## Background
Builders of small pick-and-place machines need to turn over or swing a light workpiece between two fixed positions. They have compressed air at hand and little room at the wrist. We will offer them a pneumatic rotary actuator from our catalogue, with a shaft at both ends and air ports on its side. The rear shaft end can drive a switch unit.

We are a pneumatics firm with a machine shop and an assembly bench. Outside suppliers cast, forge, press and treat metal, mould plastics and rubber, and sell standard parts.

## Goals
- Swing of 270 degrees between built-in stops.
- Torque of 0.7 N m at 5 bar and 1.0 N m at 7 bar.
- Starts at 1.5 bar.
- 90 degrees in 0.03 to 0.3 s, set by throttles on the machine.
- Each stop takes 0.003 J. Machines with heavier loads have their own stops.
- The shaft bears 25 N across its front tip and 20 N along its axis, either way.
- It can be opened and closed again with hand tools.

## Constraints
- 5,000 a year.
- At most 50 mm across, and 40 mm long over the bosses without the shaft ends.
- At most 120 g.
- Filtered, dry, unlubricated air up to 7 bar; proof pressure 10.5 bar; 5 to 60 °C.
- Front mounting: pilot 14 h9, 4.5 mm high; six M4 threads on a 36 mm circle, at least 6 mm deep. Three M3 screws must also pass right through from behind on that circle, with their heads below the rear face.
- Front shaft: 6 g7, tip 20 mm from the mounting face, flat 10 mm long and 0.5 mm deep.
- Rear: boss 14 h9, 1.5 mm high; shaft 6 g7, tip 10 mm from the rear face, flat 7 mm long and 0.5 mm deep.
- Two M5 ports for fittings with gaskets up to 10 mm across.

---

## What the brief fixes

With a tenth of the torque allowed for seal friction, the air must give 0.7 / 0.9 = 0.78 N m at 5 bar. The M4 threads on the 36 mm circle reach in to a radius of 16 mm, so chamber and body joint must lie inside that. The worst running case is 7 bar with 25 N at the front tip; the housing must also hold 10.5 bar.

## Getting 270 degrees into 50 mm

| Choice | Option | At the brief's limits | Result |
|---|---|---|---|
| Drive | Rack and pinion | A 4 mm pitch radius, about the least round a 6 mm shaft, needs 18.9 mm of stroke. Rack, two 6 mm piston heads and travel take 49.7 mm before end caps | Too wide |
| | Two vanes | Balanced, but two stoppers leave under 180 degrees | Too little swing |
| | One vane | One stopper leaves room for 270 degrees | Chosen |
| Housing | Tube and two covers | Two joints, each in a chamber corner where the vane must seal | Rejected |
| | Two cups | One joint, and rounded corners turned in the solid | Chosen |

The price of a single vane is a one-sided push on the shaft.

## A chamber inside the bolt circle

The front half has a 30 mm recess, which leaves 1 mm to the M4 threads. The rear half's spigot fits it, and a 26.5 mm bore leaves the spigot enough wall for an O-ring groove. The hub is 9 mm across. Length then settles the torque: 20.5 mm gives 0.5 × 20.5 × (13.25² − 4.5²) / 2 = 796 N mm at 5 bar.

The front end wall is only 3 mm thick because the pilot boss houses the bearing. The rear boss is short, so that wall is 5.5 mm. The body comes to 42 mm across and 29 mm long.

## Carrying the one-sided push

With the vane opposite the stopper, 7 bar pushes the rotor sideways with 0.7 × 20.5 × (13.25 + 4.5) = 255 N, or 127 N per bearing. The bearings are 29.3 mm apart, so 25 N at the tip adds 25 × 47.9 / 29.3 = 41 N at the front. The total of 168 N is within the static rating of about 215 N for a 6 × 10 × 3 ball bearing.

Each bearing enters from the chamber side and stops against a lip. Shaft shoulders bear on the inner rings and take thrust both ways. A float of 0.06 mm at each end keeps length errors from preloading them.

Hub, blade and shaft ends are one forging. Turned from bar, the 23 mm swing of the blade would turn about nine tenths of the metal into chips. The 2 mm blade sees about 25 MPa at 7 bar where its root fillets end.

## Closing every edge of the vane

Rubber is bonded over the blade. Two lips run round its tip and ends, each leaning toward its own side and bent 0.25 mm by the wall; the air presses them tighter. A rubber collar on each end of the hub closes the corner at the shaft exit. Behind it sit an O-ring, squeezed 13 %, and a steel ring that keeps the rubber off the bearing's shield.

A frame seal round the stopper presses on hub, bore and end walls. Grease fills the valley between the lips and coats all tracks, since the air brings no oil.

## Ending the swing

The stopper's slanted faces meet rubber bumpers when the vane stands 45 degrees to either side. Four pegs hold the stopper in the end walls. While the vane drives a load at 7 bar, the air pushes back on the stopper with 1.1 N m. At a mean radius of 8.9 mm that is about 125 N, or 4 MPa of shear on the 3.1 mm pegs if all share it.

The air holes sit 25 degrees from the stopper's centreline. The stopper's back leaves the bore at 18 degrees and the parked vane's lips begin at about 38, so the holes stay open at both ends of travel.

## A joint that closes at the bore

The spigot's tip meets the recess floor first; the outer faces stay 0.08 mm apart. This leaves no gap under the lips. Both bores flare by 0.3 mm at the split to lead the rubber in, and the seals carry a matching ridge. A 28 × 1 O-ring in the spigot, squeezed 25 %, holds the air.

Three M4 screws at 1.1 N m give about 1.1 / (0.2 × 0.004) = 1,375 N each. Proof pressure over the 30 mm joint pulls with 742 N in all. A standard 7 mm head would stand 0.5 mm outside the rim, so the screw has a 5.5 mm head. A dowel lets the screws catch in one position only.

## Materials and processes at 5,000 a year

| Piece | Material | Process | What it asks of the shape |
|---|---|---|---|
| Front and rear body | Aluminium 6061-T6 | Turned from bar, milled, anodised | Bore, gland and seat open to one side |
| Vane shaft | Stainless steel 304 | Forged, turned, milled, ground | Centre holes; polished hub |
| Vane seal | NBR | Moulded onto the blade | Parting between the lips |
| Stopper | Acetal | Injection moulded | 1 degree draft, pockets in the back |
| Stopper seal | NBR | Compression moulded | Parting at the band's edge |
| Back-up ring | Stainless steel 304 | Stamped, tumbled | Flat blank |
| Body screw | 42CrMo4 | Cold headed, thread rolled | Compact head |
| Bearings, O-rings, dowel, grease | Standard | Bought | – |

Die-cast bodies would still need every sealing face machined, so bar suits this volume.

## Air connections

There are no cables. Two hoses run to M5 fittings on the rear half. The 0.8 mm spot faces give each gasket a full 10.5 mm circle on the round side. A 1.5 mm hole leads into the chamber.

## Assembly and service

1. Grease the parts. Press the dowel into the rear half and a bearing into each half; add back-up rings and O-rings.
2. Fit the joint O-ring, and stretch the frame seal into the stopper.
3. Hold the stopper against the hub and slide both into the rear half, short shaft end first.
4. Close the front half and drive the screws from behind.
5. Swing by hand, then proof and leak test.

Three screws open the unit again. A worn vane seal is replaced together with its shaft.

## Check against the brief

| Target | Verdict |
|---|---|
| 270 degrees | Met at first bumper contact, 360 − 2 × 45. The air then squeezes the bumpers and adds to the swing; how much must be worked out before release. Moulding scatter to be tested |
| 0.7 N m at 5 bar, 1.0 at 7 | 0.72 and 1.00 N m with 10 % loss; to be tested |
| Start at 1.5 bar | Air gives 0.24 N m against an estimated 0.04 of drag; to be tested |
| 90 degrees in 0.03 to 0.3 s | 2.5 cm³ in 0.03 s is 47 m/s in the air hole; both speeds to be tested |
| 0.003 J per stop | To be tested |
| 25 N across, 20 N along | Met; front bearing at 168 of 215 N. With the thrust, 0.6 × 168 + 0.5 × 20 = 111 N, so the 168 governs |
| Opens with hand tools | Met; 2.5 mm key |
| 50 × 40 mm | Met; 42 × 35 mm over bosses |
| 120 g | Met; 103 g allowed for: bodies 68, vane shaft with its seal 22, the rest about 10, and 3 spare |
| 10.5 bar proof | Wall under the joint groove: 1.05 × 13.25 / 0.9 = 15 MPa. Each bearing takes 1.05 × 20.5 × 17.75 / 2 = 191 of 215 N, so the shaft must carry no load in this test; to be tested |
| Dry air, 5 to 60 °C | NBR and grease suit it; friction to be tested |
| Mounting, shaft and port sizes | Met; M4 depth 13.5 mm in three holes, 7.5 mm in the three shared with body screws. M3 screws pass the 3.4 mm holes and the M4 threads' 3.2 mm cores; their 3 mm heads lie in 4.5 mm notches |
| 5,000 a year | Processes suit it; not costed |

These weak spots stay open:

- The 0.7 N m rating holds only up to a seal friction of about 0.13, so it depends on the grease. If the tests show more, the chamber must grow; the brief leaves 5 mm of length, but the bearings' load at proof pressure allows only about 2.5 mm of it.
- At a steady 3,000 degrees a second (52 rad/s), 0.003 J allows only 2 × 0.003 / 52² = 0.0000022 kg m², rotor included. A shaft still speeding up can arrive twice as fast, which leaves a quarter. Almost any real load at that speed needs outside stops, and the catalogue must say so.
- The stopper can go in the wrong way round. Its seal's ridge then misses the flare and air leaks between the ports; only the leak test finds it. The pegs must be made to differ from end to end, and the seal to fit its groove one way only.
- With the air off, only seal friction holds the shaft, and an off-centre load can swing down on a hand. The catalogue and manual must warn of this and require the machine to have its own lock for such loads; buyers are still to be asked whether theirs can.

design.py (build123d, millimetres) builds the pieces and their assembly, and ends with product, the parts list, where each made piece names the folder of its shop programs. Its other words: bodies: what moves as one, the first standing still; joins: how the copies of a body hold; joints: a tree, each at 0 in the pose drawn; stops: copies that meet at the end of a range; order: each copy with the way it comes from, and how far; show: about six seconds of the product at work; stands: false if it is held, hung or bolted down; mounted: what a wall, door or bench holds; in_place: wound, tied or threaded where it sits; yearly: how many are made in a year; spec: the ratings, loads, sizes and flows of such a product; drives: what moves each axis; tools: tool points with their payload.

FILE: design.py
"""Single-vane air rotary actuator: size 20, 270 degrees, double shaft, side ports.

Air at one port pushes the vane round the chamber until its bumper meets the stopper; the other port exhausts.
Bodies, shaft, stopper and seals have z along the shaft, toward its long end, and z = 0 in the middle of the chamber.
+x points to the stopper on the fixed pieces, and to the vane on the moving ones.
"""
import math

from build123d import *


# Body
BODY_D = 42
BODY_L = 29
FRONT_L = 13.5
RIM_CHAMFER = 0.5
SEAM_CHAMFER = 0.2
BOSS_D = 14
BOSS_PLAY = 0.02  # pilot boss 14 h9
FRONT_BOSS_H = 4.5
REAR_BOSS_H = 1.5
BOSS_CHAMFER = 0.3
SHAFT_HOLE_D = 6.5
EDGE_BREAK, HOLE_BREAK = 0.2, 0.1
LEAD_IN = 0.3

# Hole circle: six M4 in the front half; the rear half has body screws and plain M3 mounting holes in turn
HOLE_CIRCLE_D = 36
HOLES = 6
THREAD_D, THREAD_PITCH = 4, 0.7  # ISO metric M4
THREAD_MOUTH_D = 4.3
SCREW_HOLE_D = 4.2
MOUNT_HOLE_D = 3.4  # ISO 273 clearance for M3
NOTCH_W = 8
NOTCH_DEPTH = 4.5

# Ports, one on each side of the stopper
PORT_D, PORT_PITCH = 5, 0.8  # M5 x 0.8 for a gasketed air fitting
PORT_ANGLE = 25
PORT_FROM_REAR = 9.5
SPOT_D = 10.5
SPOT_DEPTH = 0.8
PORT_MOUTH_D = 5.2
PORT_THREAD_L = 4  # of full thread, for the fitting's stud
PORT_RUN_OUT = 1.5  # pitches for the bottoming tap's lead, and as many again of plain hole under it
ORIFICE_D = 1.5

# Chamber. The bore of each half flares to its mouth and leads the seals in; the seals are moulded with the same ridge,
# which comes to lie at the split and so never passes an edge.
BORE_D = 26.5
CHAMBER_L = 20.5
CHAMBER_CORNER = 1.5
FRONT_WALL = 3
FLARE, FLARE_L = 0.3, 1.5

# Body joint, dry. A spigot centres the halves and its tip closes metal on metal at the bore, on a land that bears the body screws
# and the M3 mounting screws; an O-ring in its groove, outside the lips' track, keeps the air in. A dowel lets the halves close in one position only.
SPIGOT_D, SPIGOT_H = 30, 4
SPIGOT_PLAY = 0.03
SEAM_GAP = 0.08  # the outer faces stand off by this, so that the tip always closes first
JOINT_RING_BORE, JOINT_RING_CORD = 28, 1
JOINT_GROOVE_D, JOINT_GROOVE_W = 28.5, 1.4  # squeezes the cord by 25 %, 74 % full
JOINT_GROOVE_FROM_TIP = 1
JOINT_LEAD_IN_L = 0.9  # 18 degrees at the recess's mouth, edges rounded by tumbling (ISO 3601-2)
DOWEL_D, DOWEL_L, DOWEL_SUNK = 2.5, 10, 4  # ISO 2338; stands out so far that no screw catches in a wrong position
DOWEL_ANGLE = 150
DOWEL_PRESS, DOWEL_PLAY = 0.01, 0.1  # in the rear half and in the front half
DOWEL_DRILL_D, DOWEL_ROOM = 2.3, 0.6  # the drill before the reamer; spare depth at each end

# Shaft exits, from the chamber outward: the vane seal's collar in a coned mouth, O-ring, back-up ring, ball bearing
LEAD_IN_L = 0.5  # length of a lead-in that rubber passes
ORING_BORE, ORING_CORD = 7.5, 1.5
GLAND_D = 10.1  # squeezes the cord by 13 %
GLAND_L = 1.9  # from the collar to the back-up ring, 72 % full
BACKUP_D, BACKUP_BORE, BACKUP_T = 10, 7.8, 0.5
BEARING_D, BEARING_W = 10, 3  # MR106ZZ
INNER_RING_D, OUTER_RING_BORE = 7, 9
RING_CHAMFER = 0.1
SHIELD_GAP, SHIELD_RECESS = 0.05, 0.2
SEAT_PRESS = 0.01  # seat 10 N7
RELIEF_D, RELIEF_DEPTH = 8.8, 0.2  # the seat's shoulder bears on the outer ring only
UNDERCUT_D, UNDERCUT_W = 10.4, 0.6  # takes the tool's radius out of the seat's corner, so that the ring goes home

# Vane shaft
SHAFT_D = 6
SHAFT_PLAY = 0.01  # 6 g7
FRONT_TIP = 20
REAR_TIP = 10
TIP_CHAMFER = 0.5
CENTRE_D, CENTRE_ANGLE = 1.5, 60
FLAT_DEPTH = 0.5
FRONT_FLAT_L = 10
REAR_FLAT_L = 7
END_FLOAT = 0.06  # at each bearing, so that the stack of lengths never preloads them
HUB_D = 9  # polished to Ra 0.2 for the stopper's seal
HUB_GAP = 0.8  # each end stands back from the end wall; its broken edge lies under the collar's rubber
BLADE_T = 2
BLADE_GAP = 1.7  # blade to the chamber's walls, filled by rubber
BLADE_FILLET, BLADE_END_FILLET = 4, 0.4
SWING = 270

# Vane seal: a skin over the blade, two lips round its edge, a bumper on each face, a collar on each end of the hub.
# Each lip leans toward its own side of the vane: it lies lightly on the wall, and the air under it presses it tight.
VANE_T = 3.8
SKIN_FROM = 6.2  # from the axis; the mould closes on the blade's bare root
LIP_SPAN, LIP_TIP = 3.4, 0.3  # over both lips; the flat on each
LIP_BEND = 0.25  # the free lips stand so far beyond the walls
SKIN_DEPTH = 1.2  # of its edge; depths are from the chamber's walls
STEM_T, STEM_DEPTH = 2.4, 0.9  # where the lips branch off
VALLEY_W, VALLEY_DEPTH = 0.6, 0.7  # between the lips
GREASE_DEPTH = 0.2  # the valley is filled to here
BUMPER_H, BUMPER_W, BUMPER_L, BUMPER_AT, BUMPER_CORNER = 0.4, 4, 13, 9, 1
# The collar is a full ring that turns in the gland's mouth and shuts it, so that no air gets round the hub's end
COLLAR_SQUEEZE, COLLAR_END_SQUEEZE = 0.15, 0.05  # at its crest and at its end

# Stopper and its frame seal
WALL_GAP, END_GAP = 0.1, 0.15  # to the bore and to the end walls
NOSE_GAP = 0.4  # to the hub and the collars
WING_AT = 9.5  # widest place, from the axis
BACK_ANGLE = 18  # the back leaves the bore here, short of the air holes
STOPPER_WALL, STOPPER_RIB = 1.8, 1.2
POCKET_FLOOR, POCKET_CORNER = 8, 0.3  # floor from the axis
DRAFT = 1
GROOVE_W, GROOVE_DEPTH, GROOVE_CORNER = 1.6, 1.5, 0.6  # depth from the chamber's walls
GROOVE_WALL = 0.8
PEG_HOLE_D, PEG_HOLE_DEPTH, PEG_SPAN = 3.3, 2.2, 6
PEG_PLAY, PEG_L, PEG_ROOT = 0.2, 1.7, 0.25  # each tip stays 0.65 off its hole's floor, room for the gate's vestige either way round
FRAME_W, FRAME_ROUND = 1.1, 0.4
FRAME_SQUEEZE = 0.2  # 12 % of the rubber
HUB_SQUEEZE = 0.35  # more on the hub, since the vane pushes the stopper back against the bore at each stop
CORNER_SQUEEZE = 0.25  # where its bevelled corners lie on the collars' smooth flanks

# Body screw: M4 with a small head that stays inside the rim; tightened to 1.1 N m, which the aluminium under it bears
HEAD_D, HEAD_H, HEAD_ROUND = 5.5, 4, 0.6
SCREW_L, SCREW_THREAD_L = 17, 10
SCREW_POINT, NECK_ROUND = 0.5, 0.2
SOCKET_AF, SOCKET_DEPTH = 2.55, 2.2  # for an ISO 2936 key of 2.5

# Ratings: 0.7 N m at 5 bar and 1.0 at 7. The vane's area gives 0.79 N m at 5 bar and 0.24 at 1.5.
# The greased seals take 0.06 N m of it at 5 bar and 0.04 at 1.5 (friction 0.08); the rating holds up to a friction of 0.13.
RATED_BAR, MOST_BAR, PROOF_BAR = 5, 7, 10.5
SEAL_EFFICIENCY = 0.9

# Worked out from the sizes above
BODY_R, BORE_R, HUB_R, HOLE_R = BODY_D / 2, BORE_D / 2, HUB_D / 2, HOLE_CIRCLE_D / 2
WALL_Z = CHAMBER_L / 2
FRONT_Z = WALL_Z + FRONT_WALL
REAR_Z = FRONT_Z - BODY_L
JOINT_Z = FRONT_Z - FRONT_L
SEAM_Z, SPLIT_Z = JOINT_Z - SEAM_GAP, JOINT_Z + SPIGOT_H
JOINT_GROOVE_Z = SPLIT_Z - JOINT_GROOVE_FROM_TIP - JOINT_GROOVE_W
HUB_Z, STOPPER_Z = WALL_Z - HUB_GAP, WALL_Z - END_GAP
COLLAR_Z = WALL_Z + LEAD_IN_L
BACKUP_Z = COLLAR_Z + GLAND_L
BEARING_Z = BACKUP_Z + BACKUP_T
SEAT_Z = BEARING_Z + BEARING_W
SHOULDER_Z = BEARING_Z - END_FLOAT
NOTCH_Z = REAR_Z + NOTCH_DEPTH
PORT_Z = REAR_Z + PORT_FROM_REAR
PORT_TAP_L = PORT_THREAD_L + PORT_RUN_OUT * PORT_PITCH
PORT_DRILL_L = PORT_TAP_L + PORT_RUN_OUT * PORT_PITCH
SPOT_R = BODY_R - SPOT_DEPTH
FRONT_TIP_Z, REAR_TIP_Z = FRONT_Z + FRONT_TIP, REAR_Z - REAR_TIP
FRONT_END, REAR_END = FRONT_Z + FRONT_BOSS_H, REAR_BOSS_H - REAR_Z  # from the chamber's middle to the top of each boss
GLAND_R = GLAND_D / 2
MOUTH_R = GLAND_R + LEAD_IN
CREST_R = MOUTH_R + COLLAR_SQUEEZE
FLANK = CREST_R - HUB_R  # the collar rises from the hub to its crest at 45 degrees
PILOT_R = (BOSS_D - BOSS_PLAY) / 2
SEAT_R = (BEARING_D - SEAT_PRESS) / 2
SPIGOT_R = (SPIGOT_D - SPIGOT_PLAY) / 2
JOURNAL_R, LAND_R = (SHAFT_D - SHAFT_PLAY) / 2, ORING_BORE / 2
FLAT_X = SHAFT_D / 2 - FLAT_DEPTH
BLADE_R, BLADE_Z = BORE_R - BLADE_GAP, WALL_Z - BLADE_GAP
CENTRE_DEPTH = CENTRE_D / 2 / math.tan(math.radians(CENTRE_ANGLE / 2))
STOP_ANGLE = (360 - SWING) / 2  # from the stopper's middle to the vane's, at either end of the swing
SLOPE = math.tan(math.radians(DRAFT))
HOLE_ANGLES = [360 / HOLES * i for i in range(HOLES)]
MOUNT_ANGLES, SCREW_ANGLES = HOLE_ANGLES[::2], HOLE_ANGLES[1::2]
PEGS = [(WING_AT, PEG_SPAN / 2), (WING_AT, -PEG_SPAN / 2)]
DOWEL_AT = (HOLE_R * math.cos(math.radians(DOWEL_ANGLE)), HOLE_R * math.sin(math.radians(DOWEL_ANGLE)))
NM_PER_BAR = SEAL_EFFICIENCY * 0.1 * CHAMBER_L * (BORE_R**2 - HUB_R**2) / 2 / 1000

LOW = (Align.CENTER, Align.CENTER, Align.MIN)
HIGH = (Align.CENTER, Align.CENTER, Align.MAX)


def polar(radius, angle):
    return radius * math.cos(math.radians(angle)), radius * math.sin(math.radians(angle))


def half_section(points, side=1):
    """A closed outline of (radius, z) points; side -1 turns it toward the rear."""
    with BuildSketch(Plane.XZ) as section:
        with BuildLine():
            Polyline([(r, side * z) for r, z in points], close=True)
        make_face()
    return section.sketch


def chamber_section(start, grow=0, flare=FLARE, y=0):
    """The chamber's section from the radius start outward, grown by an even amount, in the plane at y."""
    r, z = math.sqrt((BORE_R + grow) ** 2 - y**2), WALL_Z + grow
    ridge = [(r, SPLIT_Z - FLARE_L), (r + flare, SPLIT_Z), (r, SPLIT_Z + FLARE_L)] if flare else []
    with BuildSketch(Plane.XZ.offset(-y)) as section:
        Polygon((start, -z), (r, -z), *ridge, (r, z), (start, z), align=None)
        fillet(section.vertices().filter_by(lambda v: v.X > start + 1 and abs(v.Y) > z - 1), CHAMBER_CORNER + grow)
    return section.sketch


def exit_profile(end):
    """A shaft exit from the end wall outward: mouth, gland, bearing seat, undercut, relief, shaft hole."""
    hole, undercut = SHAFT_HOLE_D / 2, UNDERCUT_D / 2
    return [(MOUTH_R, WALL_Z), (GLAND_R, COLLAR_Z), (GLAND_R, BEARING_Z), (SEAT_R, BEARING_Z + LEAD_IN),
            (SEAT_R, SEAT_Z - UNDERCUT_W), (undercut, SEAT_Z - UNDERCUT_W), (undercut, SEAT_Z),
            (RELIEF_D / 2, SEAT_Z), (RELIEF_D / 2, SEAT_Z + RELIEF_DEPTH), (hole, SEAT_Z + RELIEF_DEPTH), (hole, end - EDGE_BREAK), (hole + EDGE_BREAK, end)]


def face_profile(end, boss_h):
    """The outside of a half from its boss to its rim."""
    face = end - boss_h
    return [(PILOT_R - BOSS_CHAMFER, end), (PILOT_R, end - BOSS_CHAMFER), (PILOT_R, face), (BODY_R - RIM_CHAMFER, face), (BODY_R, face - RIM_CHAMFER)]


def spigot_profile():
    """The rear half's joint from the rim inward: seam, pilot, lead-in, tip."""
    return [(BODY_R, SEAM_Z - SEAM_CHAMFER), (BODY_R - SEAM_CHAMFER, SEAM_Z), (SPIGOT_R, SEAM_Z), (SPIGOT_R, SPLIT_Z - LEAD_IN_L), (SPIGOT_R - LEAD_IN, SPLIT_Z)]


def make_front_body():
    recess = SPIGOT_D / 2
    joint = [(BODY_R, JOINT_Z + SEAM_CHAMFER), (BODY_R - SEAM_CHAMFER, JOINT_Z), (recess + LEAD_IN, JOINT_Z), (recess, JOINT_Z + JOINT_LEAD_IN_L),
             (recess, SPLIT_Z), (MOUTH_R, SPLIT_Z)]
    with BuildPart() as body:
        revolve(half_section(exit_profile(FRONT_END) + face_profile(FRONT_END, FRONT_BOSS_H) + joint), Axis.Z)
        revolve(chamber_section(0), Axis.Z, mode=Mode.SUBTRACT)
        # Mounting threads, right through
        for plane in (Plane.XY.offset(FRONT_Z), Plane((0, 0, JOINT_Z), x_dir=(1, 0, 0), z_dir=(0, 0, -1))):
            with Locations(plane), PolarLocations(HOLE_R, HOLES):
                CounterSinkHole(THREAD_D / 2, THREAD_MOUTH_D / 2, FRONT_L, 90)
        # Holes for the stopper's pegs
        with Locations([Plane((x, y, WALL_Z), z_dir=(0, 0, -1)) for x, y in PEGS]):
            CounterSinkHole(PEG_HOLE_D / 2, PEG_HOLE_D / 2 + HOLE_BREAK, PEG_HOLE_DEPTH, 90)
        # Hole that slips over the dowel
        with Locations(Plane((*DOWEL_AT, JOINT_Z), z_dir=(0, 0, -1))):
            r = (DOWEL_D + DOWEL_PLAY) / 2
            CounterSinkHole(r, r + LEAD_IN, DOWEL_L - DOWEL_SUNK + DOWEL_ROOM, 90)
    return body.part


def make_rear_body():
    outside = [(r, -z) for r, z in exit_profile(REAR_END) + face_profile(REAR_END, REAR_BOSS_H)]
    with BuildPart() as body:
        revolve(half_section(outside + spigot_profile() + [(MOUTH_R, SPLIT_Z)]), Axis.Z)
        revolve(chamber_section(0), Axis.Z, mode=Mode.SUBTRACT)
        # Groove for the joint O-ring
        with BuildSketch(Plane.XY.offset(JOINT_GROOVE_Z)):
            Circle(BODY_R)
            Circle(JOINT_GROOVE_D / 2, mode=Mode.SUBTRACT)
        extrude(amount=JOINT_GROOVE_W, mode=Mode.SUBTRACT)
        # Notches for the screw heads, open through the rim
        with BuildSketch(Plane.XY.offset(NOTCH_Z)):
            with PolarLocations(HOLE_R + NOTCH_W / 2, HOLES):
                SlotCenterToCenter(NOTCH_W, NOTCH_W)
        extrude(amount=-NOTCH_DEPTH, mode=Mode.SUBTRACT)
        # Holes for the body screws and the mounting screws
        for angles, d in ((SCREW_ANGLES, SCREW_HOLE_D), (MOUNT_ANGLES, MOUNT_HOLE_D)):
            with Locations([Plane((*polar(HOLE_R, a), NOTCH_Z), z_dir=(0, 0, -1)) for a in angles]):
                CounterSinkHole(d / 2, d / 2 + HOLE_BREAK, JOINT_Z - NOTCH_Z, 90)
        # Holes for the stopper's pegs
        with Locations([(x, y, -WALL_Z) for x, y in PEGS]):
            CounterSinkHole(PEG_HOLE_D / 2, PEG_HOLE_D / 2 + HOLE_BREAK, PEG_HOLE_DEPTH, 90)
        # Reamed hole for the dowel
        with Locations((*DOWEL_AT, SEAM_Z)):
            r = (DOWEL_D - DOWEL_PRESS) / 2
            CounterSinkHole(r, r + LEAD_IN, DOWEL_SUNK, 90)
            Hole(DOWEL_DRILL_D / 2, DOWEL_SUNK + DOWEL_ROOM)
        # Ports: spot face, thread, tap drill, air hole
        with Locations([Plane((*polar(SPOT_R, a), PORT_Z), z_dir=(*polar(1, a), 0)) for a in (PORT_ANGLE, -PORT_ANGLE)]):
            Cylinder(SPOT_D / 2, 2 * SPOT_DEPTH, align=LOW, mode=Mode.SUBTRACT)
            CounterSinkHole(PORT_D / 2, PORT_MOUTH_D / 2, PORT_TAP_L, 90)
            Cylinder((PORT_D - PORT_PITCH) / 2, PORT_DRILL_L, align=HIGH, mode=Mode.SUBTRACT)
            Cylinder(ORIFICE_D / 2, SPOT_R - BORE_R + 1, align=HIGH, mode=Mode.SUBTRACT)
    return body.part


def shaft_end_profile(tip):
    """One end of the shaft from the blade outward: hub, land for collar and O-ring, bearing shoulder, journal, tip, centre hole."""
    return [(BLADE_R, BLADE_Z), (HUB_R, BLADE_Z), (HUB_R, HUB_Z - EDGE_BREAK), (HUB_R - EDGE_BREAK, HUB_Z),
            (LAND_R, HUB_Z), (LAND_R, SHOULDER_Z - LEAD_IN_L), (LAND_R - LEAD_IN, SHOULDER_Z),
            (JOURNAL_R, SHOULDER_Z), (JOURNAL_R, tip - TIP_CHAMFER), (JOURNAL_R - TIP_CHAMFER, tip), (CENTRE_D / 2, tip), (0, tip - CENTRE_DEPTH)]


def make_vane_shaft():
    with BuildPart() as shaft:
        rear = [(r, -z) for r, z in reversed(shaft_end_profile(-REAR_TIP_Z))]
        revolve(half_section(rear + shaft_end_profile(FRONT_TIP_Z)), Axis.Z)
        roots = shaft.edges().filter_by(GeomType.CIRCLE).filter_by(lambda e: math.isclose(e.radius, HUB_R))
        fillet(roots.filter_by_position(Axis.Z, -BLADE_Z - BLADE_END_FILLET, BLADE_Z + BLADE_END_FILLET), BLADE_END_FILLET)
        # Of the disc in the middle, only hub and blade are left
        with BuildSketch(mode=Mode.PRIVATE) as blade:
            Rectangle(BORE_R, BLADE_T, align=(Align.MIN, Align.CENTER))
            Circle(HUB_R)
            fillet(blade.vertices().filter_by_position(Axis.X, 0, HUB_R), BLADE_FILLET)
        with BuildSketch():
            Circle(BODY_R)
            add(blade.sketch, mode=Mode.SUBTRACT)
        extrude(amount=WALL_Z, both=True, mode=Mode.SUBTRACT)
        # Flats for the load's set screw, on the vane's side; each ends in a ramp
        for tip, length, side in ((FRONT_TIP_Z, FRONT_FLAT_L, 1), (-REAR_TIP_Z, REAR_FLAT_L, -1)):
            flat = [(FLAT_X, tip), (FLAT_X, tip - length), (FLAT_X + 2 * FLAT_DEPTH, tip - length - 2 * FLAT_DEPTH), (FLAT_X + 2 * FLAT_DEPTH, tip)]
            extrude(half_section(flat, side), amount=SHAFT_D, both=True, mode=Mode.SUBTRACT)
    return shaft.part


def vane_edge():
    """The vane out to the faces of its lips and the valley between them, drawn larger than the chamber."""
    half = [(VALLEY_W / 2, -VALLEY_DEPTH), (LIP_SPAN / 2 - LIP_TIP, LIP_BEND), (LIP_SPAN / 2, LIP_BEND)]
    with BuildPart() as edge:
        loft([chamber_section(LAND_R, grow, y=y) for y, grow in [(-y, grow) for y, grow in reversed(half)] + half], ruled=True)
    return edge.part


def make_vane_seal():
    collar = [(0, WALL_Z - FLANK), (HUB_R, WALL_Z - FLANK), (CREST_R, WALL_Z), (GLAND_R + COLLAR_END_SQUEEZE, COLLAR_Z), (0, COLLAR_Z)]
    with BuildPart() as seal:
        # Two lips, hollowed underneath
        add(vane_edge())
        for side in (1, -1):
            loft([chamber_section(0, -STEM_DEPTH, y=side * STEM_T / 2), chamber_section(0, LIP_BEND - LIP_TIP, y=side * LIP_SPAN / 2)], ruled=True, mode=Mode.SUBTRACT)
        # Skin over the blade
        extrude(chamber_section(LAND_R, -SKIN_DEPTH), amount=VANE_T / 2, both=True)
        Box(2 * SKIN_FROM, BORE_R, 2 * BLADE_Z, mode=Mode.SUBTRACT)
        # Collars
        for side in (1, -1):
            revolve(half_section(collar, side), Axis.Z)
        # Bumpers
        with BuildSketch(Plane.XZ):
            with Locations((BUMPER_AT, 0)):
                RectangleRounded(BUMPER_W, BUMPER_L, BUMPER_CORNER)
        extrude(amount=VANE_T / 2 + BUMPER_H, both=True)
        # The steel that it is bonded to
        add(make_vane_shaft(), mode=Mode.SUBTRACT)
    return seal.part


def make_grease():
    # Only the store in the lips' valley is drawn; the rest is a film on bores, walls, hub, collars and O-rings
    with BuildPart() as grease:
        extrude(chamber_section(CREST_R, -GREASE_DEPTH), amount=LIP_SPAN / 2, both=True)
        add(vane_edge(), mode=Mode.SUBTRACT)
    return grease.part


def flank_bevel(offset, side):
    """A collar's flank carried on past hub and end wall, and moved outward by offset."""
    r, z = CREST_R + offset * math.sqrt(2) + FLANK, WALL_Z + FLANK
    return half_section([(0, z - r), (r, z), (0, z)], side)


def stop_face_y(x, inset=0):
    """Half the stopper's width at x: where the bumper lies at the end of the swing."""
    a = math.radians(STOP_ANGLE)
    return x * math.tan(a) - (VANE_T / 2 + BUMPER_H + inset) / math.cos(a)


def drafted(x0, x1, half, way=1):
    """An outline from x0 to x1, half wide to each side at the wings, and narrower (way -1: wider) away from them."""
    upper = [(x, half - way * SLOPE * abs(x - WING_AT)) for x in (x0, WING_AT, x1)]
    return upper + [(x, -y) for x, y in reversed(upper)]


def groove_floor():
    """What the frame seal is stretched round."""
    with BuildSketch(Plane.XZ) as floor:
        Polygon(*reversed(drafted(HUB_R + GROOVE_DEPTH, BORE_R - GROOVE_DEPTH, WALL_Z - GROOVE_DEPTH)), align=None)
        ends = floor.vertices().group_by(Axis.X)
        fillet(ends[0] + ends[-1], GROOVE_CORNER)
    return floor.sketch


def stopper_pockets():
    """Four pockets in the back, which keep the walls even."""
    with BuildPart() as pockets:
        length = STOPPER_Z - STOPPER_WALL - STOPPER_RIB / 2
        with BuildSketch(Plane.YZ.offset(BORE_R)):
            with GridLocations(GROOVE_W + 2 * GROOVE_WALL + BORE_R / 2, length + STOPPER_RIB, 2, 2):
                Rectangle(BORE_R / 2, length)
        extrude(amount=-BORE_R / 2 - 1, taper=DRAFT)
        with BuildSketch():
            Polygon(*[(x, side * stop_face_y(x, STOPPER_WALL)) for x, side in ((POCKET_FLOOR, -1), (BODY_R, -1), (BODY_R, 1), (POCKET_FLOOR, 1))], align=None)
        extrude(amount=WALL_Z, both=True, mode=Mode.INTERSECT)
        fillet(pockets.edges().filter_by(lambda e: e.center().X < BORE_R - WALL_GAP), POCKET_CORNER)
    return pockets.part


def make_stopper():
    nose, back = HUB_R + NOSE_GAP, polar(BORE_R, BACK_ANGLE)
    flank = [(nose, stop_face_y(nose)), (WING_AT, stop_face_y(WING_AT)), back, (BORE_R + 1, 0)]
    with BuildPart() as groove:
        with BuildSketch():
            Polygon(*reversed(drafted(0, BODY_R, GROOVE_W / 2, -1)), align=None)
        extrude(amount=WALL_Z, both=True)
        extrude(groove_floor(), amount=GROOVE_W, both=True, mode=Mode.SUBTRACT)
    with BuildPart() as stopper:
        with BuildSketch():
            Polygon(*[(x, -y) for x, y in flank[:-1]], *reversed(flank), align=None)
        extrude(amount=WALL_Z, both=True)
        # Back and corners follow the chamber, the nose clears the collars; the ends are drafted from the wings
        revolve(chamber_section(0, -WALL_GAP, flare=0), Axis.Z, mode=Mode.INTERSECT)
        for side in (1, -1):
            extrude(flank_bevel(NOSE_GAP, side), amount=BORE_R, both=True, mode=Mode.SUBTRACT)
        extrude(half_section(drafted(0, BODY_R, STOPPER_Z)), amount=BORE_R, both=True, mode=Mode.INTERSECT)
        add(groove.part, mode=Mode.SUBTRACT)
        add(stopper_pockets(), mode=Mode.SUBTRACT)
        # Pegs that take the stop load into both end walls, chamfered at root and tip
        r, tip = (PEG_HOLE_D - PEG_PLAY) / 2, STOPPER_Z + PEG_L
        sunk = STOPPER_Z - PEG_ROOT
        peg = [(0, sunk), (r + PEG_ROOT + END_GAP, sunk), (r + PEG_ROOT + END_GAP, STOPPER_Z - END_GAP), (r, STOPPER_Z + PEG_ROOT), (r, tip - LEAD_IN), (r - LEAD_IN, tip), (0, tip)]
        for side in (1, -1):
            with Locations(PEGS):
                add(revolve(half_section(peg, side), Axis.Z, mode=Mode.PRIVATE))
    return stopper.part


def make_stopper_seal():
    with BuildPart() as seal:
        extrude(chamber_section(HUB_R - HUB_SQUEEZE, FRAME_SQUEEZE), amount=FRAME_W / 2, both=True)
        for side in (1, -1):
            extrude(flank_bevel(-CORNER_SQUEEZE, side), amount=FRAME_W, both=True, mode=Mode.SUBTRACT)
        fillet(seal.edges().filter_by(Plane.XZ), FRAME_ROUND)
        extrude(groove_floor(), amount=FRAME_W, both=True, mode=Mode.SUBTRACT)
    return seal.part


def make_backup_ring():
    with BuildPart() as ring:
        with BuildSketch():
            Circle(BACKUP_D / 2)
            Circle(BACKUP_BORE / 2, mode=Mode.SUBTRACT)
        extrude(amount=BACKUP_T)
    return ring.part


def make_body_screw():
    with BuildPart() as screw:
        Cylinder(HEAD_D / 2, HEAD_H, align=LOW)
        fillet(screw.edges().sort_by(Axis.Z)[-1], HEAD_ROUND)
        Cylinder(THREAD_D / 2, SCREW_L, align=HIGH)
        chamfer(screw.edges().sort_by(Axis.Z)[0], SCREW_POINT)
        fillet(screw.edges().filter_by(GeomType.CIRCLE).group_by(Axis.Z)[2].sort_by(SortBy.RADIUS)[0], NECK_ROUND)
        with BuildSketch(Plane.XY.offset(HEAD_H)):
            RegularPolygon(SOCKET_AF / 2, 6, major_radius=False)
        extrude(amount=-SOCKET_DEPTH, mode=Mode.SUBTRACT)
    return screw.part


def make_bearing_outer_ring():
    # Balls, cage and shields are one body with the outer ring
    with BuildPart() as ring:
        Cylinder(BEARING_D / 2, BEARING_W, align=LOW)
        chamfer(ring.edges().filter_by(GeomType.CIRCLE), RING_CHAMFER)
        Hole(INNER_RING_D / 2 + SHIELD_GAP)
        with Locations((0, 0, 0), (0, 0, BEARING_W)):
            Cylinder(OUTER_RING_BORE / 2, 2 * SHIELD_RECESS, mode=Mode.SUBTRACT)
    return ring.part


def make_bearing_inner_ring():
    with BuildPart() as ring:
        Cylinder(INNER_RING_D / 2, BEARING_W, align=LOW)
        Hole(SHAFT_D / 2)
        chamfer(ring.edges().filter_by(GeomType.CIRCLE).group_by(SortBy.RADIUS)[0], RING_CHAMFER)
    return ring.part


def make_dowel_pin():
    with BuildPart() as pin:
        Cylinder(DOWEL_D / 2, DOWEL_L, align=LOW)
        chamfer(pin.edges().filter_by(GeomType.CIRCLE), DOWEL_D / 10)
    return pin.part


def make_joint_o_ring():
    # Drawn round and at its free size; it is stretched into the spigot's groove and squeezed by the recess
    with BuildPart() as ring:
        Torus((JOINT_RING_BORE + JOINT_RING_CORD) / 2, JOINT_RING_CORD / 2)
    return ring.part


def make_o_ring():
    # Drawn round and at its free size; in the gland it is squeezed flat
    with BuildPart() as ring:
        Torus((ORING_BORE + ORING_CORD) / 2, ORING_CORD / 2)
    return ring.part


FIXED = Location(Plane((BODY_L / 2 - FRONT_Z, 0, BODY_R), x_dir=(0, -1, 0), z_dir=(1, 0, 0)))
MOVING = FIXED * Rot(0, 0, -STOP_ANGLE)
ENDS = [FIXED, FIXED * Rot(180, 0, 0)]  # front, rear


def point(radius, angle, z):
    return list((FIXED * Pos(*polar(radius, angle), z)).position)


if __name__ == "__main__":
    outer_ring, inner_ring, backup_ring, o_ring, screw = make_bearing_outer_ring(), make_bearing_inner_ring(), make_backup_ring(), make_o_ring(), make_body_screw()
    assembly = Compound(children=[
        FIXED * make_rear_body(),  # Rear body-1
        FIXED * make_front_body(),  # Front body-1
        MOVING * make_vane_shaft(),  # Vane shaft-1
        MOVING * make_vane_seal(),  # Vane seal-1
        FIXED * make_stopper(),  # Stopper-1
        FIXED * make_stopper_seal(),  # Stopper seal-1
        MOVING * make_grease(),  # Grease-1
        FIXED * Pos(0, 0, JOINT_GROOVE_Z + JOINT_GROOVE_W / 2) * make_joint_o_ring(),  # Joint O-ring-1
        FIXED * Pos(*DOWEL_AT, SEAM_Z - DOWEL_SUNK) * make_dowel_pin(),  # Dowel pin-1
        *[end * Pos(0, 0, BEARING_Z) * outer_ring for end in ENDS],  # Bearing outer ring
        *[end * Pos(0, 0, BEARING_Z) * inner_ring for end in ENDS],  # Bearing inner ring
        *[end * Pos(0, 0, BACKUP_Z) * backup_ring for end in ENDS],  # Back-up ring
        *[end * Pos(0, 0, BACKUP_Z - ORING_CORD / 2) * o_ring for end in ENDS],  # O-ring
        *[FIXED * Pos(*polar(HOLE_R, a), NOTCH_Z) * Rot(180, 0, 0) * screw for a in SCREW_ANGLES],  # Body screw
    ])

FORWARD, BACKWARD = [1, 0, 0], [-1, 0, 0]
BEARING = "shielded ball bearing MR106ZZ 6x10x3"


def exit_steps(n, way):
    """Bearing, back-up ring and O-ring go into a half from its chamber side."""
    return [{"put": copies, "from": way, "travel": 25}
            for copies in ([f"Bearing outer ring-{n}", f"Bearing inner ring-{n}"], [f"Back-up ring-{n}"], [f"O-ring-{n}"])]


# Supply: filtered dry air, 1.5 to 7 bar, from the machine's 5/2 valve to the two M5 ports. There are no electric parts.
# The air needs no oil: every seal and the faces that it runs on are greased for life at assembly.
product = {
    "name": "Pneumatic rotary vane actuator, size 20, 270 degrees",
    "yearly": 5000,
    "pieces": {
        "Front body": {"folder": "front_body", "material": "aluminium 6061-T6", "finish": "aluminium",
                       "threads": [{"male": False, "d": THREAD_D, "pitch": THREAD_PITCH, "from": [*polar(HOLE_R, a), JOINT_Z], "to": [*polar(HOLE_R, a), FRONT_Z]} for a in HOLE_ANGLES]},
        "Rear body": {"folder": "rear_body", "material": "aluminium 6061-T6", "finish": "aluminium",
                      "threads": [{"male": False, "d": PORT_D, "pitch": PORT_PITCH, "from": [*polar(SPOT_R, a), PORT_Z], "to": [*polar(SPOT_R - PORT_TAP_L, a), PORT_Z]} for a in (PORT_ANGLE, -PORT_ANGLE)]},
        "Vane shaft": {"folder": "vane_shaft", "material": "stainless steel 304", "finish": "stainless steel"},
        "Vane seal": {"folder": "vane_seal", "material": "rubber NBR", "finish": "black rubber"},
        "Stopper": {"folder": "stopper", "material": "acetal (POM)", "finish": "white plastic"},
        "Stopper seal": {"folder": "stopper_seal", "material": "rubber NBR", "finish": "black rubber"},
        "Back-up ring": {"folder": "backup_ring", "material": "stainless steel 304", "finish": "stainless steel"},
        "Body screw": {"folder": "body_screw", "material": "alloy steel 42CrMo4", "finish": "nickel",
                       "threads": [{"male": True, "d": THREAD_D, "pitch": THREAD_PITCH, "from": [0, 0, -SCREW_L], "to": [0, 0, SCREW_THREAD_L - SCREW_L]}]},
        "Bearing outer ring": {"bought": BEARING, "material": "bearing steel 100Cr6", "finish": "steel", "grams": 0.55},
        "Bearing inner ring": {"bought": BEARING, "material": "bearing steel 100Cr6", "finish": "steel", "grams": 0.2},
        "Grease": {"bought": "lithium soap grease NLGI 2 for NBR air seals", "material": "grease", "finish": "#d9c27a plastic", "grams": 0.15},
        "Dowel pin": {"bought": f"ISO2338 {DOWEL_D}x{DOWEL_L}", "finish": "steel"},
        "Joint O-ring": {"bought": f"ORING {JOINT_RING_BORE}x{JOINT_RING_CORD}", "material": "rubber NBR", "finish": "black rubber"},
        "O-ring": {"bought": f"ORING {ORING_BORE}x{ORING_CORD}", "material": "rubber NBR", "finish": "black rubber"},
    },
    # The inner rings are a slip fit on the g7 journals, and turn with the shaft by friction
    "bodies": {"housing": ["Rear body-1", "Front body-1"],
               "shaft": ["Vane shaft-1", "Vane seal-1", "Grease-1", "Bearing inner ring-1", "Bearing inner ring-2"]},
    "joins": [["Vane seal-1", "Vane shaft-1", "overmould"],
              ["Dowel pin-1", "Rear body-1", "press"],
              ["Bearing outer ring-1", "Front body-1", "press"],
              ["Bearing outer ring-2", "Rear body-1", "press"]],
    "joints": [{"name": "swing", "type": "hinge", "on": "housing", "moves": "shaft", "at": point(0, 0, 0), "axis": BACKWARD, "range": [0, SWING]}],
    "stops": [{"joint": "swing", "at": at, "between": ["Vane seal-1", "Stopper-1"]} for at in (0, SWING)],
    # 90 degrees in 0.03 s at the fastest
    "drives": [{"joint": "swing", "by": ["Rear body-1", "Vane shaft-1"], "rated": round(RATED_BAR * NM_PER_BAR, 1), "peak": round(MOST_BAR * NM_PER_BAR, 1), "speed": 3000, "brake": False}],
    "tools": [{"on": "Vane shaft-1", "at": point(0, 0, FRONT_TIP_Z - FRONT_FLAT_L / 2), "payload_kg": 2.5}],
    "order": [
        {"put": ["Rear body-1"]},
        {"put": ["Dowel pin-1"], "from": FORWARD, "travel": 15},
        *exit_steps(2, FORWARD),
        {"put": ["Joint O-ring-1"], "from": FORWARD, "travel": 15},
        # The frame seal is a closed band that is stretched over one wing into its groove
        {"group": "stopper", "steps": [{"put": ["Stopper-1"]}, {"put": ["Stopper seal-1"], "in_place": "opened"}]},
        # Seals, hub, bores and end walls are greased. The stopper is pressed against the hub, and both go in together.
        {"group": "rotor", "steps": [{"put": ["Vane shaft-1"]}, {"put": ["Vane seal-1"], "in_place": "poured"}, {"put": ["Grease-1"], "in_place": "poured"},
                                     {"put": ["@stopper"], "from": [0, -1, 0], "travel": 20}]},
        {"put": ["@rotor"], "from": FORWARD, "travel": 35},
        {"group": "front half", "steps": [{"put": ["Front body-1"]}, *exit_steps(1, BACKWARD)]},
        {"put": ["@front half"], "from": FORWARD, "travel": 40},
        {"put": [f"Body screw-{n + 1}" for n in range(len(SCREW_ANGLES))], "from": BACKWARD, "travel": 25},
    ],
    "show": [{"move": {"swing": SWING}, "seconds": 1.6}, {"move": {"swing": SWING}, "seconds": 0.4}, {"move": {"swing": 0}, "seconds": 1.6},
             {"move": {"swing": 0}, "seconds": 0.4}, {"move": {"swing": SWING}, "seconds": 0.9}, {"move": {"swing": 0}, "seconds": 0.9}],
    "stands": False,
    "mounted": ["Front body-1"],
    "spec": {
        "size": [FRONT_TIP_Z - REAR_TIP_Z, BODY_D, BODY_D],
        "grams": 103,
        "mates": [["Rear body-1", "M5"], ["Front body-1", "M4"], ["Front body-1", f"PCD {HOLE_CIRCLE_D}"]],
        "loads": [{"on": "Vane shaft-1", "newtons": 25, "way": [0, 0, -1], "at": point(0, 0, FRONT_TIP_Z)},
                  {"on": "Vane shaft-1", "newtons": 20, "way": BACKWARD, "at": point(0, 0, FRONT_TIP_Z)},
                  {"joint": "swing", "newton_metres": round(MOST_BAR * NM_PER_BAR, 1)},
                  {"in": "Front body-1", "bar": PROOF_BAR}, {"in": "Rear body-1", "bar": PROOF_BAR}],
        # Each port fills and vents its own side of the vane; the air has no other outlet, so each flow ends in its chamber
        "flows": [{"of": "air", "bar": MOST_BAR, "in": point(SPOT_R - 1, side * PORT_ANGLE, PORT_Z), "out": point((BORE_R + HUB_R) / 2, side * 90, 0),
                   "open": {"swing": SWING / 2}, "bore": 1} for side in (-1, 1)],
    },
}
